Hand-over note: standing animatronic spinosaurus, 6 m class

Two theme-park groups and a touring exhibition want a moving spinosaurus with its high sail, about 6 m long measured along the spine. It stands on fixed feet and does not walk. We expect to sell 60 a year. Works cost should stay under 12,000 euro.

**Room.** The plot is 6 m by 2.5 m under a 3.6 m ceiling, and the figure must stay inside that while it moves. It has to roll about our works, and may weigh 400 kg with whatever it rolls on. On site it stands on a flat concrete footing that takes M16 anchors.

**Show.**
- The chest rises and falls by at least 150 mm at the root of the neck.
- The neck swings through 20 degrees.
- Head and tail turn 15 degrees each way.
- The mouth gapes 45 degrees and opens within 1.5 s.
- The arms move and the eyes blink.

**Supply.** Our standard control cabinet feeds it with 24 V DC, 800 W. The cabinet holds the mains side, motor drivers, stop button, sensor and sound. Nothing else is laid on at the plots.

**Surroundings.** It works outdoors all season, in rain and in side winds up to 30 m/s. Visitors will touch it. Allow for 300 N leaning on a flank, a 200 N tug on a hand in any direction, and an adult pulling down on the end of the tail with 550 N. Nothing within reach may be sharp, and no joint may have an open gap for fingers. A technician must be able to reach the drives on site without cutting the hide.

**Our means.** We are a medium-sized figure builder with metalwork, machining, welding, painting, plastics, foam and rubber departments and printers. Regional firms supply castings, forgings, extrusions, pressings, springs, plating and catalogue drive parts.

# The design

**What the plot and the visitors ask**

Six metres of animal must move inside a 6 m plot, so it cannot stand out straight. I curl the end of the tail upward and to the left. The spine then measures about 6.1 m, but the figure stands only 5.0 m long.

Three loads size the steel: the weight ahead of the hips, the wind, and visitors' hands. A side wind of 30 m/s makes about 3 kN, 1.7 m up.

**Standing on two staggered legs**

A post under the belly would be simpler, but it would show. The legs can carry the figure themselves. Each is three mitred 80 x 80 x 2.5 tubes, and the feet stand 955 mm apart lengthwise. If the wind bent each leg as a free post, 1.5 kN x 1.6 m = 2.4 kN m on a section modulus of 19.4 cm³ gives 124 MPa.

The body's weight lies ahead of the hips, so the 2.1 x 0.88 m base runs well forward. Four M16 anchors pass through sleeves in its rails. The windward pair holds (3 kN x 1.7 m - 2.65 kN x 0.44 m) / 0.855 m = 4.6 kN. The trolley with its four castors stays in the works.

The outer toes reach out past the rails as level as the inner ones, and their soft claws end 8 mm above the footing. Toes bent down over the edge of the base would push them 40 mm below its underside.

**A crank for every large motion**

Air cylinders would need a compressor, and the plots have only our cabinet. Electric spindles would suit 24 V, but a failed limit switch would drive them into the frame. I use worm gearmotors that turn a crank round and round, with a rod to the joint. The throw sets the stroke, so a stuck driver cannot overrun it. The worms hold the pose without power.

- **Body pitch.** Some 160 kg lies about 0.44 m ahead of the hip shaft, an estimated 700 N m. Two springs take about 220 N m of it. The motor gives 110 N m on a 36 mm throw, so 3.1 kN at a 0.5 m lever; with rod angles that leaves 1,450 N m. The 35 mm shaft runs in two pillow blocks.
- **Neck pitch.** About 30 kg at 0.6 m needs 180 N m. The drive gives 240 N m, and two springs help with about 65. The 25 mm shaft runs in two pillow blocks.
- **Head and tail yaw.** In still air I estimate 30 and 50 N m, mostly from stretching the hide. The drives give 45 and 90 N m. Each pivot is a 20 mm pin between two flange bearings. A second tail joint follows by a rod and needs no motor.
- **Arms.** An estimated 20 N m against 125, on a 20 mm cross shaft. The lever is 202 mm long for the sake of the visitors' hands. A tug at the bone's end adds 110 N m, so (110 + 20) N m / 0.194 m x 25 mm = 17 N m comes back on a gearbox rated at 18. A 113 mm lever would swing the arms 12 degrees each way instead of 7, but would let 29 N m back.
- **Eyelids.** A 0.5 N m miniature gearmotor turns both, between two limit switches.

If a rod comes off, body and neck sink onto fixed stops just past their strokes.

**One motor for the roar**

A jaw that dropped alone would have to make the whole gape. I let the skull rise as well, linked to the jaw by a crossed rod. The jaw swings 28.5 degrees and the skull 24, and the falling jaw helps to lift the skull. One 50 W motor works both and saves a drive. At 25 rpm, half a turn opens the mouth in 1.2 s.

**Frame and ribs**

The skeleton is welded from stock tube, bar and laser-cut plate. At 60 a year, castings would not repay their patterns. All of it is S355. A 200 N tug at the end of the 16 mm arm bone, 549 mm from the shoulder hub, makes 110 N m, or 273 MPa, which S235 would not bear.

Hoops of 8 mm bar carry the foam. Five of them, next to the moving joints, are 12 mm because the hide pulls on them at every stroke. Cross tubes of 20 x 2 carry ten of the thirteen hoops, and lengthwise bars hold the other three. The longest overhang is about 220 mm, so 300 N makes 142 MPa.

The tail ends in a 32 x 3 tube: 550 N x 0.81 m = 446 N m, or 246 MPa. A pull on the curled tip, 0.32 m to the side, also twists the tube and raises this to about 260 MPa.

**A hide that moves**

Carved foam under brushed silicone gives a seamless skin, but it takes skilled hours on every figure, and the cost aim rules that out. I mould the foam in colour as half shells, which are glued round the frame. Hard laminate shells would be tougher, but they would leave hard edges at the joints.

At each pivot of tail, neck and head the foam stands back, and a 2 mm sleeve of soft EPDM bridges the gap. Thighs and shoulders are hollowed to leave 7 mm of play round the moving torso. Claws are foam, and the teeth are rubber that folds over against a hand.

**Bought parts and cables**

Bearings, rod ends, gearmotors, castors, switches and eyes come from catalogues. Six of the seven motors share three frame sizes, so three crank designs serve them. At their drivers' limits all seven draw 32.6 A, just inside the cabinet's 33 A.

One 16 mm loom enters by a connector under the left heel and rises inside that leg. It ends in a junction box behind the left flank, where each motor's lead begins. The leads hang in slack bows across the joints.

**Building and service**

The frames are welded with their ribs and painted before any bearing goes in. Drives, rods and cables follow, then the foam and skins. The body is lowered by an eye on its spine onto dowelled flanges at the hips. The sail then covers the eye.

Four foam hatches on the left side press in by hand. The flank hatch opens on the junction box and the body, neck and arm drives. The neck hatch opens on the head drive and the eye hatch on the eyelids. The rubber sleeves peel back for the rest.

**Check against the brief**

- **Class:** met, about 6.1 m along the spine.
- **Plot:** met. About 5.2 m long in motion; the tail sweeps up to 1.0 m to the left.
- **Ceiling:** met. The raised snout is the highest point, 3.2 m above the footing.
- **Mass:** 300 kg with the trolley is an estimate against 400; to be weighed.
- **Show:** met by geometry. Chest 190 mm, neck 25 degrees, head and tail 20 degrees each way, gape 52 degrees in 1.2 s; arms and eyelids move. The torques needed are estimates, to be tested; the jaw's, and its soft start, are yet to be worked out.
- **Supply:** met at rated load, 23 A. At the drivers' limits only 0.4 A is spare, which their tolerance can use up; they must be set lower.
- **Wind:** anchors and legs hold by calculation; the base welds are to be tested. The sail's seven 8 mm rods miss it: about 0.5 kN, 0.53 m above the spine, makes 750 MPa if they bear it alone; 12 mm rods would see 220. The yaw drives miss it: at 30 m/s about 0.3 kN on the tail, 0.7 m behind its pivot, adds 210 N m to the 50 of still air, against 90. Head and tail need stronger gearboxes, sized for both loads and geared slower to spare the supply; these may need cranks of their own, and their room in neck and torso is to be checked.
- **Flank:** the cross tubes hold. Foam and 8 mm hoops are to be tested.
- **Hand:** bone and shaft hold, with 319 and 170 MPa from a tug at the lowest fingertip; the weld between bone and hub is to be tested. The gearbox misses it: that tug, 0.65 m from the shaft, puts 19.4 N m on it against 18, so it needs a higher rating.
- **Tail:** the end tube holds. At the tail's root the pull makes 800 N m in the fork and its 10 mm plate; to be tested. The curled tip is foam without steel, not shown to bear the pull; it needs a bar from the tube.
- **Rain and gaps:** skins, sealed hatches, lip-sealed bearings and splash-proof motors serve this; to be tested. Thighs and shoulders miss it: no skin covers the play there, which lets in a small child's finger even at its tightest, 7 mm, and opens and closes as they move. A folded EPDM skin, glued to limb and torso, must close it and be tried with a test finger; the room for its folds and its pull on the drives have to be worked out.
- **Sharp edges:** foam claws and rubber teeth serve this; the steel edges of the base are to be checked. The open mouth dips to 1.5 m. At its driver's limit it shuts on a hand with about 85 N at the hindmost teeth in mid-stroke, and with more as the crank nears its dead centre; a safe limit is to be worked out.
- **Season:** not shown. Fatigue of welds and skins is to be worked out from the buyer's shows a day, and fading of the foam is to be tested.
- **Access:** hatches and peeled skins lead to the drives without a cut in the hide; only the hatches' silicone seal is slit. The tail motor sits 0.3 m inside the rear edge of the torso, so reaching it, and taking any motor out, is to be tried.
- **Cost:** not costed. Moulded foam, stock steel, shared motor sizes and the single mouth drive serve it.

I accept some weak spots. The sleeves will show as bands where a continuous skin would not, and they load the rib welds at every stroke.

The model that follows has none of these yet: stronger yaw and arm drives, lower driver limits, folded skins, thicker sail rods and a bar in the tail's tip. Release waits for all.

design.py (build123d, millimetres) builds the pieces and their assembly, and ends with product, the parts list, where each made piece names the folder of its shop programs. Its other words: bodies: what moves as one, the first standing still; joins: how the copies of a body hold; joints: a tree, each at 0 in the pose drawn; loops: pins that close a linkage; followers: pushed along until they touch; springs: their two ends; cables: drawn only; order: each copy with the way it comes from, and how far; show: about six seconds of the product at work; slings: cloth or cord fast to two bodies; yearly: how many are made in a year; spec: the ratings, loads, sizes and flows of such a product; drives: what moves each axis; tools: tool points with their payload. Part 1 of 5:

FILE: design.py
"""Animatronic spinosaurus, 6 m class, on its base frame and workshop trolley.

A welded steel skeleton, rocked by seven 24 V worm gearmotors, under soft foam shells, which elastic skins join across each pivot.
The head points along +x and the animal's right side is -y. Side outlines are (x, z) pairs.
"""
import math
from collections import defaultdict, namedtuple
from contextlib import contextmanager
from functools import cache
from random import Random

from build123d import *
from build123d.topology import SkipClean


# ---- Stock
STEEL = "structural steel S355"  # one grade for all tubes, bars and plates
RUBBER = "rubber EPDM"  # skins, gullet and teeth
THIN, PLATE, FORK_PLATE, THICK, SEAT = 6, 8, 10, 12, 15  # steel plates
WIRE = 8  # round bar of hoops and sail
HEAVY_WIRE = 12  # round bar of the hoops that the skins pull on at every stroke
TROLLEY_TUBE, TROLLEY_RAIL = (30, 30, 2), (30, 30, 3)  # across, deep, wall
BASE_TUBE = (50, 90, 2.5)
LEG_TUBE = (80, 80, 2.5)
TRUSS_TUBE, TAIL_BEAM_TUBE = (40, 40, 2), (40, 40, 3)
TRUSS = TRUSS_TUBE[0]
STAY_TUBE, MOUTH_TUBE = (20, 2), (40, 20, 1.5)

# ---- Trolley and base
CASTOR_D, CASTOR_W, CASTOR_H, CASTOR_TRAIL, CASTOR_IN = 125, 32, 155, 40, 70
CASTOR_TURNS = (100, 100, -55, 85)
TROLLEY_L, TROLLEY_W, TROLLEY_SKEW, TROLLEY_BAYS, TROLLEY_TIE_Y = 2260, 1500, -7, 5, 400
BASE_L, BASE_W, BASE_TIE_X, CAP = 2100, 880, 120, 3
TROLLEY_TOP = CASTOR_H + TROLLEY_TUBE[1]
BASE_TOP = TROLLEY_TOP + BASE_TUBE[1]
# The trolley stays in the works. On site, four M16 anchors go through sleeves in the base rails into the footing;
# a side wind of 30 m/s (3 kN, 1.7 m up) pulls on the windward two with 4.6 kN in all
ANCHOR_TUBE, ANCHOR_X = (25, 3), (-380, 900)

# ---- Bought bearings, to the catalogue: shaft, height, foot length, width, bolt spacing, slot, foot thickness, height in all, housing width,
# outer ring's diameter and width, inner ring's length, its short end, its outside, its grub screws and their distance from its long end
Block = namedtuple("Block", "bore height length width bolts slot foot top body seat race ring short rim grub end")
UCP207 = Block(35, 47.6, 167, 48, 127, (21, 17), 18, 93, 33, 72, 20, 42.9, 17.5, 46.1, 8, 7)
UCP205 = Block(25, 36.5, 140, 38, 105, (18, 13), 15, 71, 27, 52, 17, 34.1, 14.3, 33.7, 6, 5)
UCP204 = Block(20, 33.3, 127, 38, 95, (18, 13), 14, 65, 26, 47, 17, 31, 12.7, 28.2, 6, 4.8)
UCFL204 = Block(20, 15, 113, 60, 90, (12, 12), 12, 33.3, 25.5, 47, 17, 31, 12.7, 28.2, 6, 4.8)
GRUB_TURNS = (30, 150)
FIT = 0.02  # play of a bright shaft in a bearing ring or a reamed hub

# ---- Axes
BRIDGE_TOP, TRUSS_Z, TRUSS_Y, SPINE_Z = 1690, 1830, 110, 2070
HIP = (-400, BRIDGE_TOP + SEAT + UCP207.height)
NECK = (970, 2000)
SHOULDER = (820, TRUSS_Z - TRUSS / 2 - SEAT - UCP204.height)
HEAD_YAW, HEAD_LEAN = (1467, 2395), 21
SKULL = (1600, 2700)
JAW = (1620, 2510)
EYE = (1735, 2725)
TAIL = (-1130, 1903)
TAIL_MID = (-1750, 1891)
LEG_Y, ARM_Y, SIDES = 400, 250, {"Right": -1, "Left": 1}
RIGHT_FOOT_X, LEFT_FOOT_X = -70, -1025

# ---- Outer form. A row is one section: (x, z) of its back, (x, z) of its belly, half width,
# fullness (2 is an ellipse) and egg (below 0 it narrows toward the back). The left flank mirrors the right
TRUNK = [
    (-2515, 2480, -2695, 2480, 90, 2, 0),
    (-2470, 2360, -2675, 2320, 100, 2, 0),
    (-2375, 2220, -2570, 2080, 110, 2, -0.1),
    (-2220, 2095, -2350, 1865, 120, 2, -0.1),
    (-2000, 2045, -2060, 1720, 132, 2.1, -0.1),
    (-1750, 2045, -1750, 1645, 150, 2.2, -0.05),  # middle of the tail
    (-1450, 2078, -1450, 1595, 185, 2.2, -0.05),
    (-1260, 2115, -1260, 1555, 215, 2.2, -0.05),
    (-1130, 2155, -1130, 1500, 238, 2.1, 0),  # root of the tail
    (-920, 2225, -920, 1390, 272, 2.1, 0),
    (-620, 2310, -620, 1245, 305, 2.1, 0),
    (-250, 2375, -250, 1205, 320, 2.1, -0.08),
    (0, 2400, 0, 1255, 365, 2.1, -0.12),
    (250, 2400, 250, 1335, 390, 2.1, -0.12),
    (650, 2355, 650, 1420, 345, 2.1, -0.1),
    (950, 2322, 1000, 1545, 275, 2.2, -0.08),  # root of the neck
    (1045, 2365, 1205, 1790, 228, 2.2, -0.05),
    (1175, 2480, 1340, 2030, 190, 2.3, -0.08),
    (1345, 2705, 1520, 2260, 162, 2.4, -0.1),  # behind the head
    (1450, 2790, 1585, 2335, 152, 2.4, -0.08),
    (1565, 2825, 1640, 2372, 144, 2.4, -0.05),  # back of skull and jaw
]
HOLLOW_TAIL_ROW, TAIL_ROW, NECK_ROW, HEAD_ROW = 3, 8, 15, 20
# At each pivot the foam stands back, and a skin of soft rubber (30 Shore A), glued flush into a rebate at either side, carries the hide on
# and keeps the rain out. It stretches by less than half, and is peeled back to reach the drive beneath it
Skin = namedtuple("Skin", "start free_from free_to end")  # rows of TRUNK
SKINS = {"tail end": Skin(4.74, 4.84, 5.25, 5.34), "tail": Skin(6.79, 6.94, 8.28, 8.41), "neck": Skin(NECK_ROW, 15.16, 16.4, 16.52),
         "nape": Skin(17.5, 17.6, 18.15, 18.32), "head": Skin(18.9, 19.1, HEAD_ROW, HEAD_ROW)}
SKIN, REBATE, HEAD_LAP, MOUTH_CORNER = 2, 1.5, 0.25, 2589  # the lap on skull and jaw is in rows of their own
LEG_WALL = 26
WALLS = [(0, 26), (4.44, 26), (4.56, 13), (4.84, 13), (5.25, 26), (6.94, 26), (8.28, 12), (8.7, 12), (8.95, 34), (14.55, 34), (14.74, 12), (15.16, 12),
         (16.4, 26), (17.6, 26), (18.15, 10), (18.78, 10), (18.88, 38), (HEAD_ROW, 38)]  # (row, wall): thin edges give with the skins
# Service hatches in the left side, clockwise: foam plugs that are squeezed into their windows by hand
HATCHES = {"flank": [(-50, 1640), (-50, 2000), (-10, 2040), (510, 2040), (550, 2000), (550, 1640), (510, 1600), (-10, 1600)],
           "neck": [(1268, 2030), (1168, 2330), (1175, 2360), (1245, 2455), (1272, 2450), (1375, 2185), (1370, 2155), (1292, 2030)],
           "tail": [(-1520, 1730), (-1520, 1955), (-1490, 1985), (-1360, 2000), (-1330, 1970), (-1330, 1705), (-1360, 1675), (-1490, 1700)],
           "eye": [(1672, 2672), (1672, 2766), (1686, 2780), (1786, 2780), (1800, 2766), (1800, 2672), (1786, 2658), (1686, 2658)]}
HATCH_PRESS, HATCH_DRAFT = 2, 2  # a side; degrees
BELLY_SLOT = (-420, -340, 5)  # from x, to x, half width: lets rain out and cooling air in
SCALE_RISE = 0.15  # of the distance between sections
# Grain of the hide: distance between sections, points on half a section, depth of the wrinkles
GRAIN = {"torso": (21, 34, 5.5), "neck": (17, 32, 3.5), "nape": (14, 32, 3), "head": (13, 32, 3), "skull": (12, 36, 1.2),
         "jaw": (14, 24, 1.2), "tail": (18, 18, 5), "tail end": (18, 14, 4.5), "tail tip": (15, 10, 2.5),
         "outer leg": (20, 28, 5), "inner leg": (20, 14, 5), "arm": (14, 12, 3)}
SKULL_ROWS = [
    TRUNK[HEAD_ROW],
    (1650, 2856, 1690, 2410, 140, 2.6, -0.1),
    (1740, 2846, 1755, 2440, 128, 2.8, -0.12),
    (1830, 2816, 1830, 2465, 104, 2.6, -0.15),
    (1910, 2794, 1910, 2485, 82, 2.4, -0.15),
    (2000, 2802, 2000, 2495, 70, 2.4, -0.15),
    (2100, 2782, 2100, 2505, 60, 2.4, -0.12),
    (2170, 2754, 2170, 2530, 53, 2.5, -0.1),
    (2240, 2758, 2240, 2545, 60, 2.6, -0.08),
    (2292, 2736, 2292, 2560, 49, 2.5, -0.05),
    (2316, 2690, 2316, 2590, 22, 2.2, 0),
]
JAW_ROWS = [
    TRUNK[HEAD_ROW],
    (1670, 2730, 1700, 2380, 140, 2.5, 0),
    (1780, 2640, 1780, 2386, 120, 2.6, 0),
    (1880, 2600, 1880, 2392, 90, 2.6, 0.05),
    (1980, 2585, 1980, 2388, 70, 2.6, 0.05),
    (2080, 2550, 2080, 2380, 58, 2.6, 0.05),
    (2160, 2505, 2160, 2364, 52, 2.6, 0.05),
    (2230, 2490, 2230, 2342, 58, 2.5, 0.05),
    (2278, 2485, 2278, 2356, 48, 2.4, 0.05),
    (2300, 2465, 2300, 2390, 22, 2.2, 0),
]
UPPER_LIP = [(1540, 2590), (1700, 2604), (1830, 2600), (2010, 2610), (2100, 2606), (2190, 2626), (2340, 2626)]
LOWER_LIP = [(1540, 2588), (1620, 2582), (1750, 2540), (1840, 2513), (1940, 2505), (2050, 2482), (2160, 2440), (2240, 2422), (2340, 2428)]
GUM, GUM_START = 9, 1825
TOOTH_SIZES = {"Long tooth": (8, 42), "Tooth": (7, 30), "Short tooth": (6, 20)}  # root radius, length
TOOTH_PITCH, TOOTH_PEG, POINT = 26, 4, 1.2
UPPER_ROW, LOWER_ROW = (34, 15), (42, 20)  # back from the tip and in from the lip, so that the rows interlock as the mouth shuts
UPPER_TEETH = "SSMMMMMMMMSMMLLL"  # from the back of the mouth: short, middle, long
LOWER_TEETH = "SSSSSMMMMMSMLLMM"
SAIL_TOP = [(-1010, 2200), (-870, 2325), (-700, 2430), (-530, 2540), (-400, 2708), (-250, 2878), (-60, 3005), (200, BASE_TOP + 2800),
            (405, 3048), (575, 2950), (700, 2812), (790, 2622), (875, 2465), (925, 2335)]
SAIL_FOOT = [(-1010, 2180), (-620, 2272), (-250, 2325), (100, 2348), (450, 2332), (700, 2312), (925, 2318)]
SAIL_GROOVES = [-935, -870, -800, -725, -645, -560, -470, -370, -260, -135, 5, 145, 275, 400, 515, 620, 715, 800]
SAIL_GROOVE_DEPTH = 20
SAIL_WRINKLES, SAIL_WRINKLE = (0.07, 0.15, 0.24, 0.34, 0.46, 0.9), (0.012, 5)  # down from the crown, and half width, in sail heights; depth
SHOULDER_WRINKLES, SHOULDER_WRINKLE = ((755, 1830), (125, 175, 220, 265, 310)), (14, 6)  # middle and radii of the arches; half width, depth
SAIL_HOLLOW, SAIL_HOLLOW_Y = [(-560, 2200), (-300, 2480), (-20, 2660), (450, 2660), (610, 2540), (720, 2200)], 32
SAIL_VAULT = (10, 14, 30)  # first and last row of TRUNK, and depth under the hide: room for the tops of the ribs
RIGHT_LEG = [  # the front of a limb stands for the back
    (65, 270, -195, 270, 120, 2.6, 0), (75, 340, -205, 340, 128, 2.4, 0), (50, 430, -238, 430, 122, 2.2, 0),
    (0, 520, -302, 520, 115, 2.1, 0.05), (-28, 620, -348, 620, 120, 2.1, 0.12), (-30, 720, -338, 720, 112, 2.1, 0.1),
    (-15, 850, -335, 850, 120, 2.1, 0.1), (45, 980, -360, 980, 138, 2.1, 0.1), (80, 1100, -378, 1090, 148, 2.2, 0.05),
    (98, 1190, -352, 1185, 146, 2.2, 0.08), (122, 1280, -420, 1255, 160, 2.2, 0.15), (105, 1400, -590, 1355, 188, 2.1, 0.15),
    (65, 1550, -800, 1510, 232, 1.9, 0.1), (-5, 1730, -1010, 1700, 275, 1.8, 0.08), (-100, 1910, -1085, 1890, 262, 1.8, 0.08),
    (-200, 2070, -1020, 2060, 205, 1.8, 0.08), (-380, 2220, -760, 2210, 60, 2, 0),
]
LEFT_LEG = [
    (-885, 270, -1145, 270, 116, 2.7, 0), (-870, 340, -1182, 340, 126, 2.4, 0), (-885, 430, -1218, 430, 122, 2.2, 0),
    (-920, 540, -1225, 560, 115, 2.1, 0.05), (-935, 650, -1245, 700, 115, 2.1, 0.1), (-910, 735, -1255, 810, 118, 2.1, 0.12),
    (-840, 785, -1150, 940, 115, 2.1, 0.1), (-695, 840, -1040, 1095, 125, 2.1, 0.1), (-500, 945, -935, 1235, 145, 2.2, 0.05),
    (-345, 1080, -840, 1300, 152, 2.2, 0.08), (-290, 1240, -820, 1370, 162, 2.2, 0.1), (-200, 1450, -880, 1520, 222, 2.1, 0.15),
    (-90, 1700, -1020, 1710, 275, 1.9, 0.12), *RIGHT_LEG[-3:],
]
LEG_PARTING = [(0, LEG_Y), (1250, LEG_Y), (2400, 0)]  # (z, y): the thighs lean in against the torso
ARM_ROWS = [
    (800, 2040, 680, 2040, 25, 2, 0), (890, 1960, 600, 1960, 104, 1.8, 0), (950, 1860, 590, 1850, 136, 1.9, 0), (980, 1760, 630, 1735, 134, 2, 0.05),
    (978, 1650, 715, 1620, 110, 2, 0.05), (955, 1550, 780, 1535, 72, 2.1, 0), (908, 1465, 750, 1450, 62, 2.1, 0), (882, 1422, 722, 1350, 60, 2.1, 0),
    (900, 1406, 840, 1304, 58, 2.1, 0), (980, 1402, 970, 1298, 52, 2.1, 0), (1055, 1394, 1055, 1306, 40, 2.2, 0),
]
PALM_ROWS = [ARM_ROWS[-1], (1100, 1402, 1100, 1296, 39, 2.4, 0), (1140, 1400, 1140, 1294, 32, 2.4, 0), (1160, 1380, 1160, 1318, 14, 2, 0)]
FINGERS = [[(1090, 1369), (1145, 1388), (1185, 1398), (1212, 1398)], [(1095, 1348), (1165, 1352), (1218, 1342), (1248, 1322)],
           [(1090, 1329), (1150, 1300), (1192, 1272), (1210, 1240)]]
FINGER_RADII = (21, 25, 25, 19)
LONG_TOE = [  # about the middle of the sole
    (10, 385, -30, 345, 25, 2, 0), (88, 290, 0, 200, 46, 2.2, 0), (145, 205, 40, 60, 54, 2.3, 0), (215, 142, 150, 4, 58, 2.4, -0.1),
    (300, 112, 285, 3, 56, 2.4, -0.1), (390, 106, 372, 3, 60, 2.4, -0.1), (468, 74, 438, 4, 40, 2, 0),
]
SIDE_TOE = [
    (0, 365, -40, 325, 25, 2, 0), (78, 275, -5, 190, 42, 2.2, 0), (138, 192, 40, 60, 48, 2.3, 0), (210, 128, 150, 5, 52, 2.4, -0.1),
    (290, 100, 265, 3, 52, 2.4, -0.1), (362, 88, 335, 3, 54, 2.3, -0.1), (428, 52, 385, -10, 39, 2, 0),  # its claw ends 8 above the footing
]
TOE_ROWS = {"inner": SIDE_TOE, "middle": LONG_TOE, "outer": SIDE_TOE}
TOE_SPREAD = {"inner": -20, "middle": 8, "outer": 33}  # degrees outward
TOE_CLAW, FINGER_CLAW = (35, 118, 42), (17, 50, 20)  # root radius, length, hook
HORN_ROWS = [(63, -18, -38, 1, 24, 2, 0), (45, 24, -37, 24, 23, 2, 0), (16, 60, -32, 48, 18, 2, 0), (-7, 78, -22, 73, 7, 2, 0)]
HORN_ROOT, HORN_LEAN = (1848, 34, 2790), 20
SPIKE_ROWS = [(32, -2, -34, -2, 46, 2.8, 0), (27, 11, -41, 10, 47, 3, 0), (2, 25, -48, 21, 43, 3, 0), (-36, 36, -54, 33, 27, 2.6, 0)]
SMALL_SPIKE = 0.7
SPIKES, SMALL_SPIKES = (17.1, 17.32, 17.54, 17.76, 17.98, 18.42, 18.88, 19.4), (16.32, 16.6, 16.87)  # rows of TRUNK: they overlap like tiles
TONGUE_ROWS = [(1830, 2540, 1830, 2490, 34, 2.3, 0), (1900, 2542, 1900, 2480, 38, 2.3, 0), (2000, 2524, 2000, 2468, 30, 2.3, 0),
               (2080, 2497, 2080, 2450, 21, 2.2, 0), (2110, 2475, 2110, 2450, 9, 2, 0)]
# The web at the back of the mouth, in plan: each point of its edge on the lips, and the point of its fold that lies between them
GULLET = [((1615, 120), (1615, 108)), ((1660, 118), (1654, 88)), ((1700, 114), (1684, 70)), ((1750, 104), (1708, 58)), ((1790, 84), (1724, 42)),
          ((1810, 45), (1732, 20))]
GULLET_WALL, GULLET_LAP = 1.5, 12

TAIL_TIP_ROWS = [(-90, 0, 90, 0, 90, 2, 0), (-62, 120, 92, 48, 80, 2, 0), (20, 215, 106, 78, 70, 2, 0), (140, 232, 130, 92, 62, 2, 0),
                 (245, 165, 160, 75, 52, 2, 0), (298, 65, 215, 22, 42, 2, 0), (318, -30, 268, -42, 25, 2, 0), (312, -80, 298, -80, 7, 2, 0)]
TAIL_TIP_TURN = 85  # how far the tip curls to the animal's left
EYE_Y, EYE_R, LID_GAP, LID_WALL, EYE_OPENING = 63, 40, 0.6, 2, (24, 20, 16)  # opening: ahead of the spindle, half length, half height

# Muscles and folds: height, reach, and the line that each follows.
TRUNK_RELIEF = [
    (48, 250, (690, 2000), (800, 1820)),  # shoulder blade
    (28, 115, (-330, 2140), (100, 2110), (450, 2085), (720, 2070)),  # long muscle of the back
    (-16, 110, (-700, 2205), (-250, 2262), (200, 2285), (750, 2245)),
    (-12, 60, (680, 2060), (590, 1900), (600, 1720)),  # crease behind the shoulder
    (28, 75, (110, 1510), (190, 1468), (320, 1475), (600, 1565)),  # flank fold
    (-12, 60, (60, 1420), (130, 1380), (300, 1400), (590, 1490)),
    (20, 130, (-1000, 1800), (-1400, 1790), (-1650, 1800)),  # tail muscle
    (18, 75, (1030, 1790), (1130, 2040), (1300, 2300), (1480, 2500)),  # neck sinew
    (-11, 50, (1090, 1750), (1220, 2020), (1400, 2260), (1550, 2420)),  # throat folds
    (10, 40, (1130, 1760), (1280, 2010), (1450, 2240)),
    (-9, 55, (980, 1950), (1060, 2160), (1220, 2370), (1400, 2570)),
]
# Inside, a wall under THIN_WALL follows all of these; a thicker one the muscles but for the shoulder blade
THIN_WALL, CORED_RELIEF = 22, [muscle for muscle in TRUNK_RELIEF[1:] if muscle[0] > 0]
LEG_RELIEF = [
    (20, 110, (-330, 1900), (-160, 1600), (-30, 1440), (50, 1340)),  # thigh muscles and the creases between them
    (20, 105, (-560, 1800), (-360, 1560), (-200, 1400), (-80, 1310)),
    (16, 100, (-780, 1700), (-630, 1540), (-460, 1390), (-290, 1280)),
    (-20, 60, (-340, 1700), (-260, 1590), (-130, 1450), (0, 1300)),
    (-20, 60, (-560, 1640), (-460, 1530), (-320, 1380), (-160, 1270)),
    (16, 90, (20, 1260), (40, 1280)),  # knee
    (22, 105, (-240, 1130), (-255, 1030)),  # calf
    (-18, 50, (-290, 1200), (-180, 1210), (-120, 1130), (-130, 1010), (-190, 880)),
    (14, 80, (-230, 620), (-210, 600)),  # ankles
    (14, 80, (-1140, 790), (-1120, 760)),
    (-12, 45, (-1170, 680), (-1160, 430)),
]
SKULL_RELIEF = [
    (20, 34, (1700, 2745), (1725, 2782), (1775, 2788), (1815, 2755)),  # brow
    *[(8, 15, (x, 2772), (x - 10, 2812)) for x in (1706, 1738, 1770, 1802)],  # its knobs
    (12, 30, (1690, 2740), (1712, 2680), (1770, 2662), (1830, 2690)),  # cheek bone
    (-8, 36, (1765, 2725), (1780, 2722)),  # eye socket
    (-14, 34, (1640, 2760), (1650, 2690)),  # temple
    (-13, 46, (1915, 2690), (2040, 2700)),  # hollow ahead of the eye
    (8, 26, (1900, 2752), (2000, 2756), (2080, 2728)),
    (-10, 22, (2205, 2712), (2245, 2710)),  # nostril
    (6, 24, (1640, 2622), (1830, 2618), (2100, 2622), (2190, 2640), (2280, 2640)),  # lip
]
JAW_RELIEF = [(16, 75, (1690, 2510), (1760, 2460)), (-10, 28, (1770, 2515), (1840, 2450)), (-6, 26, (1880, 2440), (2120, 2410)),
              (5, 20, (1850, 2498), (1950, 2490), (2050, 2468), (2160, 2428), (2260, 2410))]

# ---- Skeleton
FLANGE_L, FLANGE_W, FLANGE_BOLTS, FLANGE_BORE, DRAIN_HOLE = 160, 140, (124, 104), 70, 8
DOWEL_D, DOWEL_PLAY, DOWELS = 10, 0.5, [(-66, 0), (66, 0)]
FLANGE_SCREW, HIP_SCREW, BEARING_SCREW, HUB_SCREW, JUNCTION_SCREW, CONNECTOR_SCREW, CASTOR_STEM = 12, 14, 10, 8, 5, 3, 12  # metric threads
LEG_TOP = BRIDGE_TOP - LEG_TUBE[1] - 2 * THICK
LIMB_PLAY = 7  # between the torso and a thigh or shoulder, all through their strokes
ARM_SWEEP = (-12.5, 12.5)  # the shoulders are hollowed for more than the arms' stroke: the inner half of an arm needs the room to slip in
INNER_LEG_TOP = [(-1500, 1670), (-760, 1670), (-560, LEG_TOP - 20), (500, LEG_TOP - 20)]
LEG_FOOT = BASE_TOP + 2 * THICK
RIGHT_BONES = [(RIGHT_FOOT_X, LEG_FOOT), (-185, 620), (-140, 1230), (HIP[0], LEG_TOP)]  # foot, ankle, knee, hip
LEFT_BONES = [(LEFT_FOOT_X, LEG_FOOT), (-1090, 790), (-520, 1170), (HIP[0], LEG_TOP)]
HIP_BLOCK_Y, HIP_SHAFT_L, NECK_SHAFT_L, WELD_GAP = 170, 400, 270, 0.3
# Should a rod come off, body and neck sink onto stops one to two degrees past the low ends of their strokes
BODY_STOP, NECK_STOP_Z, NECK_STOP = (-60, 1780), 1910, (20, 58)  # top of the reaction arm's horn; height, diameter and length of a bar
LIFT_X, LIFT_EYE = 44, (12, 74, 2450)  # over the body's centre of gravity; bar, width, top
TRUSS_REAR, TRUSS_FRONT = -1088, NECK[0] - UCP205.height - SEAT
TRUSS_TIES, SPINE_POSTS = (-1068, -660, -540, BODY_STOP[0], 260, 580), (-540, 260)
TRUSS_TOP, TRUSS_UNDER, SPINE_TOP = TRUSS_Z + TRUSS / 2, TRUSS_Z - TRUSS / 2, SPINE_Z + TRUSS / 2
FORK_GAP, FORK_POST, FORK_HEEL, PIVOT_PIN_L, BLOCK_SCREWS = 86, 62, 60, 176, 30
BLOCK_L = FORK_GAP - 2
SAIL_UPRIGHTS = [-500, -340, -130, 100, 320, 560, 740]
SAIL_ARCH = [(-760, 2325), (-490, 2490), (-220, 2830), (0, 2970), (230, 3020), (520, 2925), (660, 2760), (830, 2400)]
TAIL_TUBE, TAIL_BEND = (32, 3), 150  # yields at 640 N m: an adult who hangs on the end of the tail makes 450
TAIL_SPINE = [(TAIL_MID[0] - TRUSS / 2, 1875), (-1990, 1875), (-2300, 1975), (-2500, 2175), (-2580, 2380)]
TAIL_BEAM = [(TAIL[0] - TRUSS / 2, 1886), (TAIL_MID[0] + FORK_POST + TRUSS / 2, 1870)]
CHEEK_Y, HUB_D, HUB_L = MOUTH_TUBE[0] / 2, 30, 33.4
SLEEVE_D, SLEEVE_PLAY, SLEEVE_BORE, SLEEVE_SCREW = 12, 0.04, 8.4, 8  # the journal that is clamped between two cheeks
BUSH = (18, 12, 24, 3)  # outside, length, flange, flange thickness
SKULL_BEAM, JAW_BEAM = [(1860, 2680), (2255, 2680)], [(1830, 2446), (2235, 2388)]
SKULL_ROOMS = [([(1540, 2560), (1540, 2790), (1785, 2790), (1808, 2778), (1808, 2560)], 64),  # side outline, half width
               ([(1800, 2650), (1800, 2752), (1935, 2712), (1935, 2650)], CHEEK_Y + THIN)]
JAW_ROOMS = [([(1540, 2445), (1795, 2445), (1795, 2620), (1540, 2620)], 64),
             ([(1545, 2418), (1915, 2418), (1915, 2466), (1545, 2466)], CHEEK_Y + THIN)]
HEAD_WALL, LIP_WALL, HEAD_HOLLOW, GULLET_ROOM_TOP = 13, 24, 1.1, 2645  # the backs of skull and jaw are hollow for this many of their rows
PELVIS_WINDOW, ARM_HOLE = (HIP[0] - 115, HIP[0] + 115, HIP[1] - 190, HIP[1] - 40), 48
ARM_ROD, ARM_HUB, ARM_HUB_Y, ROLL_PIN = 16, (40, 24), 336, (6, 40, 1.2)
ARM_SHAFT_L = 2 * ARM_HUB_Y + ARM_HUB[1]
ARM_BONE = [(SHOULDER[0], ARM_HUB_Y, SHOULDER[1] - ARM_HUB[0] / 2), (SHOULDER[0], ARM_HUB_Y, 1690), (865, ARM_Y, 1535), (810, ARM_Y, 1350),
            (1195, ARM_Y, 1350)]  # it ends in the middle finger
SHOULDER_SEAT, SHOULDER_SEAT_Y = [(775, 1650), (790, 1792), (905, 1792), (905, 1650)], 321  # a flat on the torso, for hub, bone and roll pin
TORSO_HOOPS = (-920, -620, -250, -10, 215, 430, 670)  # x
TAIL_HOOPS, NECK_HOOPS, NAPE_HOOP = (6.7, 5.7, 4.4), (16.5, 17.56), 19  # rows of TRUNK
HOOP_SIDES = 8  # of a rib, which is half a hoop
HEAVY_RIBS = ("Torso rib A", "Tail rib A", "Neck rib A", "Neck rib B", "Nape rib")
STRINGERS = {"back": 1, "loin": 3, "flank": 5, "belly": 7}  # the side of the ribs that each lies on

# ---- Drives. Worm gearmotors: wheel housing radius and depth, motor diameter, length and offset, shaft diameter and length,
# key width, its height over the shaft and its length (DIN 6885), fixing thread and spacing, throw of the crank and diameter of its hub
Motor = namedtuple("Motor", "radius depth can can_l offset shaft shaft_l key key_h key_l screw holes throw hub")
LARGE = Motor(70, 84, 80, 170, 50, 25, 40, 8, 3, 32, 8, 80, 36, 45)  # at rated torque the keys bear 92, 80 and 63 MPa
MEDIUM = Motor(58, 72, 68, 140, 42, 20, 36, 6, 2.5, 28, 8, 66, 46, 35)
SMALL = Motor(46, 62, 60, 110, 34, 16, 24, 5, 2, 18, 6, 52, 25, 28)
MOTORS = {"Large": LARGE, "Medium": MEDIUM, "Small": SMALL}
MOTOR_Y, ARM_MOTOR_Y, SOCKET_L, PILOT_H, PILOT_RIM, SENSOR_CAP = 122, 102, 16, 4, 2, 6
HUB_FOOT, END_SCREW_L, END_THREAD = PILOT_H + 1, 25, 18  # a countersunk screw in the end of each shaft holds the crank on
BODY_MOTOR, BODY_PIN = (100, 1990), (100, 1690)
BODY_MOTOR_FOOT = (140, TRUSS, THIN)  # flat bar under the body motor's plate
NECK_MOTOR, NECK_PIN = (480, 1960), (900, 1805)
ARM_MOTOR, ARM_PIN = (500, 1649), (SHOULDER[0], 1560)  # a long lever: a tug on a hand puts no more than 17 N m back on the gearbox
JAW_MOTOR, JAW_PIN = (1480, 2590), (1610, 2610)
JAW_LINK_PIN, SKULL_LINK_PIN = (1659, 2556), (1554, 2645)
HEAD_MOTOR, YAW_PIN = (-170, 80), (0, 70)  # from here on in the plane of the fork
TAIL_MOTOR, TAIL_PIN, TAIL_ANCHOR, TAIL_END_PIN, TAIL_LINK_Z = (-380, 0), (-45, 124), (38, -66), (0, 90), 1906
# Each crank can turn all round, and rocks its joint between the dead centres: rod from ball to ball, range in degrees,
# and at mid-stroke, where the leverage is least, rated torque and that at the driver's limit in N m at the joint, and degrees a second
Drive = namedtuple("Drive", "joint size rod range rated peak speed")
DRIVE_DATA = {"Body": Drive("body pitch", "Large", 300, (-4, 4), 1450, 2030, 2.5),
              "Neck": Drive("neck pitch", "Medium", 448, (-12.5, 12.5), 240, 335, 10),
              "Head": Drive("head yaw", "Small", 170, (-20, 20), 45, 63, 26),
              "Jaw": Drive("jaw", "Small", 146.2, (-5.5, 23), 30, 42, 38),
              "Arm": Drive("arms", "Small", 332, (-7, 7), 125, 175, 9),
              "Tail": Drive("tail yaw", "Medium", 357, (-20, 20), 90, 126, 19)}
SLIDE_ON = {"Hip": 60, "Neck": 60, "Arm": 270}  # how far each bearing is pushed along its shaft
# Female rod ends, to the catalogue: thread and bore, ball and its width, eye and its width, height, depth of the thread, shank, flats and their height
RodEnd = namedtuple("RodEnd", "d ball ball_w eye eye_w height depth shank flats hexagon")
LIGHT = RodEnd(10, 19.04, 14, 26, 10.5, 43, 20, 15, 17, 6.5)
HEAVY = RodEnd(16, 28.58, 21, 38, 15, 64, 28, 21.8, 22, 8)
HEAVY_RODS = ("Body rod", "Neck rod", "Tail rod", "Tail end rod")  # they carry weight or a visitor's push; the longest buckles at 18 kN
ROD_D, ROD_SETTING = LIGHT.d, 5  # screws of the light links; thread left free in each rod end
SPACER_D, SPACER_L, SPACER_EDGE = 18, 6, 0.3
# Heavy rod ends sit on plain journals, welded into their levers: the body's rated 2.9 kN bends them with 90 MPa
PIN_ROOT, PIN_COLLAR, PIN_JOURNAL, PIN_SCREW = (20, 10), 25, HEAVY.ball_w - 0.5, (10, 16)
PIN_WASHER = (10.5, 25, 4)  # DIN 7349: bore, outside, thickness; it bridges the bore of the ball and clamps it on the collar
PIN_HOLE, PIN_EYE, TAPPED_EYE = PIN_ROOT[0] + WELD_GAP, 20, 13
SPRING_PIN_D, SPRING_PIN_L, SPRING_GROOVE, SPRING_Y = 16, 120, (6, 13), 45
BODY_SPRING_ENDS, BODY_SPRING_Y = ((-540, 1425), (-80, 1560)), 70
NECK_SPRING_ENDS = ((500, 2150), (NECK[0], 2150))
Spring = namedtuple("Spring", "wire outer coils free fitted")
BODY_SPRING = Spring(5, 40, 54, 350, round(math.dist(*BODY_SPRING_ENDS) + SPRING_GROOVE[1] + 5, 1))
NECK_SPRING = Spring(4, 36, 60, 315, round(math.dist(*NECK_SPRING_ENDS) + SPRING_GROOVE[1] + 4, 1))
LID_OPEN, LID_SPAN, LID_TRAVEL, EYE_POST = 38, 100, 70, (16, 2)
LID_MOTOR_HOLES = [(x, y) for x in (-25, 8) for y in (-9, 9)]
LID_CAM, LID_SPINDLE_Y = (18, 14.5, 3.2), 17.5  # radius of lobe and of heel, thickness
SWITCH_HINGE, SWITCH_ROLLER, SWITCH_ROLLER_R, SWITCH_HOLES, SWITCH_T = (-8.6, 7.6), (16, 3.4), 2.4, [(-4.75, 0), (4.75, 0)], 6.4
SWITCH_TAGS = (-8, 0.8, 8)  # common, normally open, normally closed
SWITCH_REST, SWITCH_PRESS, SWITCH_TRAVEL = 12.5, 9, 10.5  # degrees of the lever; it switches at 7.5
JUNCTION, JUNCTION_Y, JUNCTION_BOX, JUNCTION_LUGS = (345, 1915), 108, (170, 80, 50), 190
CONNECTOR_HOLES, CONNECTOR_FLANGE, CONNECTOR_SHELL = 39.7, 50.8, (44.5, 41.3)  # MIL-DTL-5015, shell 28
CONNECTOR, CONNECTOR_Y = (-1118, 228), 300  # under the left heel
LOOM_D, LOOM_GROOVE = 16, 30  # the loom lies loose behind the left leg's tubes, in a groove between the foam halves
LOOM_LINE = [(CONNECTOR[0], 285), (-1128, 520), (-1146, 780), (-1122, 850), (-1040, 895), (-600, 1195), (-555, 1280), (-496, 1560)]

# ---- Details of the steelwork
FORK_UNDER = -FORK_GAP / 2 - FORK_PLATE
RUNG_PITCH = (TROLLEY_L - TROLLEY_TUBE[0]) / TROLLEY_BAYS
CASTOR_BUSH_D, SEAT_RIM = 18, 1
BASE_END_L = BASE_W - 2 * CAP
BRIDGE_L = 2 * LEG_Y + LEG_TUBE[0]
POST_X = TRUSS_FRONT - TRUSS / 2
PIN_END, MAST_FOOT = 25, 35  # tube beyond a spring pin, and below the neck shaft
BRIDGE = (HIP[0], BRIDGE_TOP - LEG_TUBE[1] / 2)
FORK_NOSE = [(-16, -58), (16, -58), (33, -20), (33, 20), (16, 58), (-16, 58)]
FORK_HOLES = [(0, 0, UCFL204.bore + 15), (0, -UCFL204.bolts / 2, BEARING_SCREW), (0, UCFL204.bolts / 2, BEARING_SCREW)]
WELD_LAND, KEY_PLAY = 5, 0.3
LEAD_IN = 0.8
CABLE_BOW = 1.5  # slope at which a cable leaves the straight way across a joint
GLANDS = [22 * k for k in range(-3, 4)]
REACTION_ARM = [(-62, -62), (250, -62), (300, -118), (345, -118), (524, 18), (524, 64), (385, 64),  # about the pelvis bridge
                *[(BODY_STOP[0] + dx - BRIDGE[0], BODY_STOP[1] - BRIDGE[1]) for dx in (32, -5)], (315, 64), (-62, 64)]
JAW_CHEEK = [(-22, -16), (60, -84), (285, -88), (285, -58), (85, -54), (42, -8), (60, 52), (4, 122), (-26, 120)]  # about its pivot
SKULL_CHEEK = [(-68, -56), (-44, -76), (12, -20), (100, -10), (205, -10), (255, -32), (325, -32), (325, -6), (185, 46), (105, 48), (-14, 20)]
REACTION_WINDOWS = [(130, 0, 56), (225, 0, 64), (330, -5, 76)]
BORE_EDGE, PLUG_PLAY = 0.5, 0.25  # lead-in of a bore; play of a pin or bush that is welded into a tube

# ---- Metric screws: clearance hole, key, head and coarse pitch
CLEARANCE = {3: 3.4, 5: 5.5, 6: 6.6, 8: 9, 10: 10.2, 12: 13.5}  # M10 pins fit closely
SUNK_HEAD = {6: 13.44, 8: 17.92}  # ISO 10642
HEX_KEY = {2: 1.5, 3: 2.5, 5: 4, 6: 5, 8: 6, 10: 8, 12: 10, 14: 12}
CAP_HEAD = {2: 3.8, 3: 5.5, 5: 8.5, 6: 10, 8: 13, 10: 16, 12: 18, 14: 21}
PITCH = {3: 0.5, 5: 0.8, 6: 1, 8: 1.25, 10: 1.5, 12: 1.75, 14: 2, 16: 2}
WASHERS = {2: (2.2, 5, 0.3), 10: (10.5, 20, 2), 14: (15, 28, 2.5)}  # ISO 7089: bore, outside, thickness
UP, DOWN = (Align.CENTER, Align.CENTER, Align.MIN), (Align.CENTER, Align.CENTER, Align.MAX)


# ================================================================ Outer form
# Foam pieces are drawn where they stand on the figure, on its left side (+y); right ones are mirrored.
def along(line, at):
    """The second coordinate of a line of points, where the first is at."""
    a, b = next((pair for pair in zip(line, line[1:]) if at <= pair[1][0]), line[-2:])
    return a[1] + (b[1] - a[1]) * (at - a[0]) / (b[0] - a[0])


def stride(a, b):
    return (math.dist(a[:2], b[:2]) + math.dist(a[2:4], b[2:4])) / 2


def row_at(rows, s):
    """The row at s, which counts rows from 0, on smooth curves through all of them."""
    k = min(max(int(s), 0), len(rows) - 2)
    p, a, b, q = rows[max(k - 1, 0)], rows[k], rows[k + 1], rows[min(k + 2, len(rows) - 1)]
    t, h = s - k, stride(a, b)
    before, after = h / (h + stride(p, a)), h / (h + stride(b, q))
    return [(1 + 2 * t) * (1 - t) ** 2 * u + t * t * (3 - 2 * t) * v + t * (1 - t) * ((1 - t) * (v - o) * before - t * (w - u) * after)
            for o, u, v, w in zip(p, a, b, q)]


def swell(relief, x, z):
    """How far muscles and folds stand out at a point of the side view."""
    total = 0
    for height, reach, *line in relief:
        near = reach
        for (ax, az), (bx, bz) in zip(line, line[1:]):
            t = min(max(((x - ax) * (bx - ax) + (z - az) * (bz - az)) / ((bx - ax) ** 2 + (bz - az) ** 2), 0), 1)
            near = min(near, math.hypot(x - ax - t * (bx - ax), z - az - t * (bz - az)))
        total += height * (1 - (near / reach) ** 2) ** 2
    return total


def spot(row, t, inset=0, relief=()):
    """A point of a section, inset under its surface: t runs from 0 at the back to 1 at the belly."""
    xt, zt, xb, zb, half, full, egg = row
    u = 0.95 * math.cos(math.pi * t) + 0.05 * (1 - 2 * t)  # the second term is the draft
    reach = u * (0.5 - inset / math.hypot(xt - xb, zt - zb))
    x, z = (xt + xb) / 2 + (xt - xb) * reach, (zt + zb) / 2 + (zt - zb) * reach
    rise = max(1 - abs(u) ** full, 0) ** (1 / full) if 0 < t < 1 else 0
    return Vector(x, rise * ((half - inset) * (1 + egg * u) + swell(relief, x, z)), z)


def heading(rows, s):
    """Square to the section at s, toward the later rows."""
    row, later = row_at(rows, s), row_at(rows, s + 0.01)
    way = Vector(row[1] - row[3], 0, row[2] - row[0]).normalized()
    return way if way.dot(spot(later, 0.5) - spot(row, 0.5)) > 0 else -way


def stations(rows, first, last, pitch):
    """Places about pitch apart, each with the part of a row that one millimetre makes there."""
    run = [(0, first)]
    for k in range(int(first), math.ceil(last)):
        end = min(k + 1, last)
        run.append((run[-1][0] + stride(rows[k], rows[k + 1]) * (end - run[-1][1]), end))
    count = max(round(run[-1][0] / pitch), 1)
    marks = [run[-1][0] * k / count for k in range(count + 1)]
    return [(along(run, mm), along(run, mm + 1) - along(run, mm)) for mm in marks]


def ring(rows, s, points, inset=0, relief=(), ahead=0):
    row, shift = row_at(rows, s), heading(rows, s) * ahead
    return [spot(row, k / points, inset, relief) + shift for k in range(points + 1)]


def smooth_rings(rows, pitch, points, first=0, last=None, inset=0, relief=()):
    return [ring(rows, s, points, inset, relief) for s, _ in stations(rows, first, last or len(rows) - 1, pitch)]


def scatter(*keys):
    """An uneven but repeatable number between -1 and 1."""
    return 2 * Random(str(keys)).random() - 1


def hide_rings(rows, pitch, points, depth, first=0, last=None, relief=(), sweep=lambda s, t: 0, bare=lambda s, t: False, inset=0):
    """Sections of scaly hide, pitch apart. Along every third one a wrinkle fades in and out; low six-sided scales lie between.
    sweep bends the wrinkles along the body, in mm; bare says where the hide stays smooth."""
    places = [s for s, _ in stations(rows, first, last or len(rows) - 1, pitch)]
    ladder, count = list(enumerate(places)), len(places) - 1
    rings = [ring(rows, places[0], points, inset, relief)]
    for n in range(1, count):
        wrinkle, flank = divmod(n, 3)
        rings.append([])
        for k in range(points + 1):
            inside = 0 < k < points
            t = (k + inside * (n % 2 - 0.5) / 2) / points
            rough = 2 < n < count - 2 and not bare(places[n], t)
            strength = rough * min(max(0.55 + 1.1 * math.sin(0.5 * k + 2.4 * wrinkle + scatter(wrinkle)), 0), 1)
            wander = 0.3 * math.sin(0.5 * k + 1.7 * wrinkle) + sweep(places[n], t) / pitch
            s = along(ladder, n + 0.55 * strength * (1 - flank) + wander * min(n / 14, (count - n) / 14, 1))
            crown = inside and k % 3 == n % 2 and not bare(places[n], t)
            rise = crown * SCALE_RISE * pitch * (1 + 0.3 * scatter(n, k)) * (1 - 0.6 * strength) * math.sin(math.pi * t) ** 0.5
            rings[-1].append(spot(row_at(rows, s), t, inset + depth * strength * (flank == 1) - rise, relief))
    return rings + [ring(rows, places[-1], points, inset, relief)]


def scute_rings(rows, pitch, points, depth):
    """Sections of a toe or finger, with a row of overlapping scales along its back."""
    places = stations(rows, 0, len(rows) - 1, pitch)
    rings = [ring(rows, 0, points)]
    for s, mm in places[1:-1]:
        for ahead, step in ((0, -0.4), (depth / 2, 0.6)):
            row = row_at(rows, s + ahead * mm)
            rings.append([spot(row, k / points, depth * step * math.cos(math.pi * k / points / 2) ** 3) for k in range(points + 1)])
    return rings + [ring(rows, len(rows) - 1, points)]


def flanks(loops):
    """The three corners of each flank between closed sections, as (section, point)."""
    for n, (near, far) in enumerate(zip(loops, loops[1:])):
        for k in range(len(near)):
            a, b, c, d = (n, k - 1), (n, k), (n + 1, k), (n + 1, k - 1)
            yield from [(a, b, c), (a, c, d)] if (near[k - 1] - far[k]).length < (near[k] - far[k - 1]).length else [(a, b, d), (b, c, d)]


def scaled_solid(loops, inner=None, like=None):
    """A solid through closed sections, whose surface is the flat flanks of its scales. With inner sections it is an open sleeve.
    like: other sections, whose flanks it follows."""
    if inner:
        rims = [(inner[0], loops[0]), (loops[-1], inner[-1])]
        inside = [[inner[n][k] for n, k in flank[::-1]] for flank in flanks(loops)]
        patches = inside + [[rim[n][k] for n, k in flank] for rim in rims for flank in flanks(rim)]
    else:
        patches = [loops[0][::-1], loops[-1]]
    patches += [[loops[n][k] for n, k in flank] for flank in flanks(like or loops)]
    return Solid(Shell([Face(Wire.make_polygon(patch)) for patch in patches]))


def half_loft(rings, side=1, parting=lambda z: 0, skirt=0):
    """A half body through sections. It reaches a little past its parting, where it is cut later; a bent parting takes a skirt."""
    if skirt:
        rings = [[*points, *(Vector(p.X, -skirt, p.Z) for p in (points[-1], points[0]))] for points in rings]
    return scaled_solid([[Vector(p.X, parting(p.Z) + side * (p.Y or -3), p.Z) for p in points] for points in rings])


def whole_loft(rings, inner=(), like=()):
    """A body through sections and their mirror images."""
    return scaled_solid(*([points + [Vector(p.X, -p.Y, p.Z) for p in points[-2:0:-1]] for points in half] for half in (rings, inner, like)))


def prism(outline, y0, y1):
    """A side outline drawn out across the figure."""
    return Solid.extrude(Face(Wire.make_polygon([(x, y0, z) for x, z in outline])), (0, y1 - y0, 0))


def band(line, width):
    """The outline of a strip along a bent line."""
    points = [Vector(*p) for p in line]
    ways = [(b - a).normalized() for a, b in zip(points, points[1:])]
    sides = [Vector(-(u + v).Y, (u + v).X) * (width / 2 / (1 + u.dot(v))) for u, v in zip(ways[:1] + ways, ways + ways[-1:])]
    return [(p.X, p.Y) for p in [p + s for p, s in zip(points, sides)] + [p - s for p, s in zip(points, sides)][::-1]]


def oblong(x0, x1, z0, z1):
    return [(x0, z0), (x1, z0), (x1, z1), (x0, z1)]


def skin_rings(name, inset=0, rows=None, relief=()):
    """Sections of a skin; that of the head runs on over the rows of the skull or the jaw."""
    rings = hide_rings(TRUNK, *GRAIN[name], SKINS[name].start, SKINS[name].end, TRUNK_RELIEF, inset=inset)
    return rings + [ring(rows, HEAD_LAP, GRAIN[name][1], inset, relief)] if rows else rings


def skin(name, *onto, without=None):
    sleeve = whole_loft(skin_rings(name, 0, *onto), skin_rings(name, SKIN, *onto))
    with BuildPart() as part, SkipClean():
        add(sleeve, clean=False)
        if without:
            add(without, clean=False, mode=Mode.SUBTRACT)
    return part.part


def rebate(rows, places, points, relief, ahead):
    """Sections under the lap of a skin, ahead of (1) or behind (-1) the hide, to which they rise by a short ramp."""
    return [ring(rows, s, points, REBATE, relief, ahead) for s in places]


def trunk_body(grain, behind, ahead, **wrinkles):
    """Body and room of the length of foam between the skins behind it and ahead of it."""
    pitch, points, depth = GRAIN[grain]
    rear, front = SKINS[behind][2:] if behind else (), SKINS[ahead][:2]
    hollow, first = rear or (HOLLOW_TAIL_ROW, 0)
    hide = hide_rings(TRUNK, pitch, points, depth, first, front[0], TRUNK_RELIEF, **wrinkles)
    steps = [hollow, *(s for s, _ in WALLS if hollow < s < front[1]), front[1]]
    places = [s for span in zip(steps, steps[1:]) for s, _ in stations(TRUNK, *span, 60)[:-1]] + steps[-1:]
    room = [ring(TRUNK, s, 24, wall := along(WALLS, s), TRUNK_RELIEF if wall < THIN_WALL else CORED_RELIEF, 3 * ((s == places[-1]) - (s == places[0])))
            for s in places]
    return half_loft(rebate(TRUNK, rear, points, TRUNK_RELIEF, -1) + hide + rebate(TRUNK, front, points, TRUNK_RELIEF, 1)), half_loft(room)


# A moulding is its body, less the rooms that the core forms, all that lies beyond its parting, and the dents that the cavity forms.
Moulding = namedtuple("Moulding", "body rooms beyond dents", defaults=[()])
RIGHT_OF_MIDDLE = prism(oblong(-3000, 3000, 0, 3500), -900, 0)
UNDER_CROWN, OVER_THROAT = (prism(oblong(1300, 1800, MOUTH_CORNER, z), -300, 300) for z in (2200, 3000))


def spike_place(s):
    """On the back of the neck at row s, with x toward the head."""
    behind, here, ahead = (row_at(TRUNK, s + step)[:2] for step in (-0.1, 0, 0.1))
    return Pos(here[0], 0, here[1]) * Rot(0, -slope(behind, ahead), 0)


def girth(x, z, play=0):
    """Half the width of the torso at a point of the side view."""
    s = along([(xb + (xt - xb) * (z - zb) / (zt - zb), k) for k, (xt, zt, xb, zb, *_) in enumerate(TRUNK[TAIL_ROW:NECK_ROW + 2], TAIL_ROW)], x)
    _, zt, _, zb, half, full, egg = row_at(TRUNK, s)
    u = (2 * z - zt - zb) / (zt - zb + 2 * play)
    return max(1 - abs(u) ** full, 0) ** (1 / full) * ((half + play) * (1 + egg * u) + swell(TRUNK_RELIEF, x, z))


def shoulder_wrinkle(radius):
    """A V groove that arches over the shoulder blade and runs out at both ends."""
    (half, depth), span, loops = SHOULDER_WRINKLE, 75 - radius / 8, []
    for k in range(-5, 6):
        way = Vector(0, 1).rotate(Axis.Z, span * k / 5)
        corners = [(radius - half, 2 * depth), (radius, depth if abs(k) == 5 else -depth), (radius + half, 2 * depth)]
        loops.append([Vector(p.X, girth(p.X, p.Y) + out, p.Y) for p, out in ((Vector(*SHOULDER_WRINKLES[0]) + way * r, out) for r, out in corners)])
    return scaled_solid(loops)


@cache
def torso_moulding():
    def sweep(s, t):  # the wrinkles slant with the thigh and bow round the shoulder
        return 115 * (2 * t - 1) * math.exp(-((s - 11.8) / 1.6) ** 2) - 100 * math.sin(math.pi * t) ** 2 * math.exp(-((s - 13.9) / 0.9) ** 2)

    body, room = trunk_body("torso", "tail", "neck", sweep=sweep)
    dents = [prism([*SAIL_FOOT, (SAIL_FOOT[-1][0], 2600), (SAIL_FOOT[0][0], 2600)], -10, 400),  # seat of the sail
             prism(oblong(*PELVIS_WINDOW), 150, 500),  # window for the pelvis bridge
             prism(SHOULDER_SEAT, SHOULDER_SEAT_Y, 500), *map(shoulder_wrinkle, SHOULDER_WRINKLES[1]),
             Solid.make_cylinder(ARM_HOLE / 2, 400, Plane((SHOULDER[0], 150, SHOULDER[1]), z_dir=(0, 1, 0)))]  # hole for the arm shaft
    slots = [prism(oblong(x - 5, x + 5, 2130, 2420), -10, WIRE + 1) for x in SAIL_UPRIGHTS]
    slots.append(prism(oblong(*(LIFT_X + end * (LIFT_EYE[1] / 2 + LIFT_EYE[0]) for end in (-1, 1)), 2130, 2420), -10, LIFT_EYE[0] / 2 + 1))
    slots.append(prism(oblong(*BELLY_SLOT[:2], 1150, 1300), -10, BELLY_SLOT[2]))
    return Moulding(body, [room, *slots], RIGHT_OF_MIDDLE, dents)


@cache
def torso_clearance(pivot, stroke, xs, zs):
    """All the room that the torso sweeps as it turns against a limb: thighs and shoulders are hollowed to it."""
    turns = [stroke[0] + (stroke[1] - stroke[0]) * k / 4 for k in range(5)]

    def widest(x, z):
        swung = [Vector(*pivot) + Vector(x - pivot[0], z - pivot[1]).rotate(Axis.Z, turn) for turn in turns]
        return max(LIMB_PLAY, *(girth(p.X, p.Y, LIMB_PLAY) for p in swung))

    return half_loft([[Vector(x, 0, zs[0]), *(Vector(x, widest(x, z), z) for z in zs), Vector(x, 0, zs[-1])] for x in xs])


@cache
def neck_moulding():
    body, room = trunk_body("neck", "neck", "nape")
    return Moulding(body, [room], RIGHT_OF_MIDDLE)


@cache
def nape_moulding():
    body, room = trunk_body("nape", "nape", "head")
    return Moulding(body, [room], RIGHT_OF_MIDDLE)


@cache
def tail_root_moulding():
    body, room = trunk_body("tail", "tail end", "tail")
    return Moulding(body, [room], RIGHT_OF_MIDDLE)


@cache
def tail_end_moulding():
    body, room = trunk_body("tail end", None, "tail end")
    return Moulding(body, [room, prism(band([*TAIL_SPINE[1:-1], (-2588, 2400)], TAIL_TUBE[0] + 8), -10, TAIL_TUBE[0] / 2 - 0.5)], RIGHT_OF_MIDDLE)


@cache
def sail_moulding():
    crown = [row_at(SAIL_TOP, k / 8) for k in range(8 * len(SAIL_TOP) - 7)]
    rows = [(row[0], k) for k, row in enumerate(TRUNK)][TAIL_ROW:]
    marks = [(SAIL_FOOT[0][0] + 1, 0), (850, 0), (875, 0), (900, 0), (SAIL_FOOT[-1][0] - 1, 0)]
    for x, before in zip(SAIL_GROOVES, [SAIL_FOOT[0][0], *SAIL_GROOVES]):
        marks += [(x + f * (x - before), deep) for f, deep in ((-0.5, -0.15), (-0.32, 0), (-0.17, 0.3), (-0.08, 1), (0.08, 1), (0.17, 0.3), (0.3, 0))]
    levels = sorted([(line, 0) for line in (0.015, 0.6, 0.75, 1)] + [(line, flank) for line in SAIL_WRINKLES for flank in (-1, 0, 1)])
    rings = []
    for x, deep in sorted(marks):
        foot, top = along(SAIL_FOOT, x), along(crown, x) - 7 * deep
        back = [(-p.Z, p.Y) for p in ring(TRUNK, along(rows, x), 120, 0, TRUNK_RELIEF)]
        half, points = along(back, -foot), [Vector(x, 0, top)]
        for line, flank in levels:
            down = line + flank * SAIL_WRINKLE[0] + (line in SAIL_WRINKLES) * 0.008 * math.sin(x / 70 + 40 * line)
            thick = half * (0.42 * down ** 0.4 + 0.2 * down + 0.38 * down ** 5)
            groove = min(SAIL_GROOVE_DEPTH, 0.4 * thick) * deep * math.sin(math.pi * (0.08 + 0.86 * down)) ** 0.5
            fade = min(max(0.9 + math.sin(x / 110 + 27 * line), 0), 1)
            wrinkle = (line in SAIL_WRINKLES and not flank) * fade * min(SAIL_WRINKLE[1], (top - foot) / 80)
            rough = (line < 1) * min(1.5, thick / 12) * scatter(x, line)
            points.append(Vector(x, thick - groove - wrinkle + rough, top + (foot - 3 - top) * down))
        rings.append(points)
    body = half_loft([[*points, Vector(points[0].X, 0, points[-1].Z)] for points in rings])
    outside = band(SAIL_ARCH, 2 * WIRE + 8)[:len(SAIL_ARCH)]
    rooms = [prism([(outside[0][0], 2150), *outside, (outside[-1][0], 2150)], -10, WIRE - 0.5), prism(SAIL_HOLLOW, -5, SAIL_HOLLOW_Y),
             half_loft(smooth_rings(TRUNK, 110, 14, *SAIL_VAULT))]
    return Moulding(body, rooms, RIGHT_OF_MIDDLE, [prism([*SAIL_FOOT, (SAIL_FOOT[-1][0], 2000), (SAIL_FOOT[0][0], 2000)], -10, 400)])


def eye_centre(side=1):
    return Vector(EYE[0], side * EYE_Y, EYE[1])


def head_rooms(rooms, beam):
    """Pockets for the linkage and cheeks, and a channel that grips the beam."""
    tip = beam[1][0] + 5
    return [prism(outline, -10, half) for outline, half in [*rooms, (band([beam[0], (tip, along(beam, tip))], MOUTH_TUBE[1] + 2), CHEEK_Y - 0.5)]]


def head_body(grain, rows, relief):
    """Body of the skull or the jaw, with the rebate for its skin, and the hollow in its back."""
    hide = hide_rings(rows, *GRAIN[grain], HEAD_LAP, relief=relief)
    walls = [(0, HEAD_WALL), (0.42, HEAD_WALL), (0.46, LIP_WALL), (0.54, LIP_WALL), (0.58, HEAD_WALL), (1, HEAD_WALL)]
    hollow = [[spot(row_at(rows, s), k / 24, along(walls, k / 24), relief) for k in range(25)] for s in (-0.1, HEAD_LAP, 2 * HEAD_LAP, 3 * HEAD_LAP, HEAD_HOLLOW)]
    return half_loft(rebate(rows, (0, HEAD_LAP), GRAIN[grain][1], relief, -1) + hide), half_loft(hollow)


def gullet_plan(grow, z0, z1):
    """The outline of the gullet's edge, grown all round, from one height to another."""
    edge = [p for p, _ in GULLET]
    line = band(edge + [(x, -y) for x, y in edge[::-1]], 2 * grow)[:2 * len(edge)]
    line[0], line[-1] = ((edge[0][0], y) for _, y in (line[0], line[-1]))
    return Solid.extrude(Face(Wire.make_polygon([(x, y, z0) for x, y in line])), (0, 0, z1 - z0))

@cache
def skull_moulding():
    ahead, long, high = EYE_OPENING
    opening = [(EYE[0] + ahead + long * math.cos(k * math.pi / 8), EYE[1] + high * math.sin(k * math.pi / 8)) for k in range(16)]
    dents = [prism([*UPPER_LIP, (2340, 2300), (1540, 2300)], -10, 300), prism(opening, EYE_Y, EYE_Y + 100)]
    r = EYE_R + LID_GAP + LID_WALL + 2
    orbit = [[eye_centre() + Vector(r * math.cos(lat), r * math.sin(lat) if lat else -EYE_Y - 10, 0).rotate(Axis.Y, 18 * k + 4) for k in range(20)]
             for lat in (0, 0.1, 0.4, 0.7, 1, 1.3)]
    body, hollow = head_body("skull", SKULL_ROWS, SKULL_RELIEF)
    rooms = [*head_rooms(SKULL_ROOMS, SKULL_BEAM), scaled_solid(orbit), hollow, gullet_plan(-GULLET_WALL, 2550, GULLET_ROOM_TOP)]
    return Moulding(body, rooms, RIGHT_OF_MIDDLE, dents)


@cache
def jaw_moulding():
    body, hollow = head_body("jaw", JAW_ROWS, JAW_RELIEF)
    rooms = [*head_rooms(JAW_ROOMS, JAW_BEAM), hollow]
    return Moulding(body, rooms, RIGHT_OF_MIDDLE, [prism([*LOWER_LIP, (2340, 2900), (1540, 2900)], -10, 300)])


def dome(radius, stem):
    """A half ball on a stem of its own width, along z."""
    with BuildPart() as part:
        with BuildSketch(Plane.XZ):
            with BuildLine():
                RadiusArc((0, radius), (radius, 0), radius)
                Polyline((radius, 0), (radius, -stem), (0, -stem), (0, radius))
            make_face()
        revolve(axis=Axis.Z)
    return part.part


@cache
def leg_moulding(leg, side):
    """side 1 is the outer half of the "Right" or "Left" leg, -1 the inner one."""
    rows, bones = (RIGHT_LEG, RIGHT_BONES) if leg == "Right" else (LEFT_LEG, LEFT_BONES)
    foot, relief = bones[0][0], LEG_RELIEF if side > 0 else ()
    rings = hide_rings(rows, *GRAIN["outer leg" if side > 0 else "inner leg"], relief=relief, sweep=lambda s, t: -40 * math.sin(math.pi * t),
                       bare=lambda s, t: s < 4 and t < 0.42)
    body, dents = half_loft(rings, side, lambda z: along(LEG_PARTING, z), 40), [prism(oblong(-1500, 500, 0, BASE_TOP), 0, 800)]
    rooms = [prism(band([(foot, BASE_TOP + 5), *bones[1:]], LEG_TUBE[1] + 24), LEG_Y - side * 300, LEG_Y + side * LEG_TUBE[0] / 2),
             prism(oblong(foot - FLANGE_L / 2 - 3, foot + FLANGE_L / 2 + 3, BASE_TOP - 20, BASE_TOP + 42), LEG_Y - side * 20,
                   LEG_Y + side * (FLANGE_W / 2 + 3)),
             prism(oblong(HIP[0] - FLANGE_L / 2 - 5, HIP[0] + FLANGE_L / 2 + 5, LEG_TOP - 12, BRIDGE_TOP + 5), LEG_Y - side * 300,
                   LEG_Y + side * (FLANGE_W / 2 + 3))]
    rooms.append(half_loft(smooth_rings(rows, 60, 14, 6, len(rows) - 3, LEG_WALL, relief), side, lambda z: along(LEG_PARTING, z) - side * 8, 50))
    if leg == "Left":
        rooms.append(prism(band([(CONNECTOR[0], BASE_TOP - 20), *LOOM_LINE], LOOM_GROOVE), LEG_Y - side * 300, LEG_Y + side * LOOM_GROOVE / 2))
    belly = torso_clearance(HIP, DRIVE_DATA["Body"].range, range(-1130, 200, 40), range(2290, 1180, -40))
    if side > 0:
        rooms.append(belly)
    else:
        dents += [prism([*INNER_LEG_TOP, (500, 2400), (-1500, 2400)], -100, 800), belly]
    far = LEG_Y - side * 900
    beyond = Solid.extrude(Face(Wire.make_polygon([(-1600, y, z) for z, y in [*LEG_PARTING, (LEG_PARTING[-1][0], far), (0, far)]])), (2200, 0, 0))
    return Moulding(body, rooms, beyond, dents)
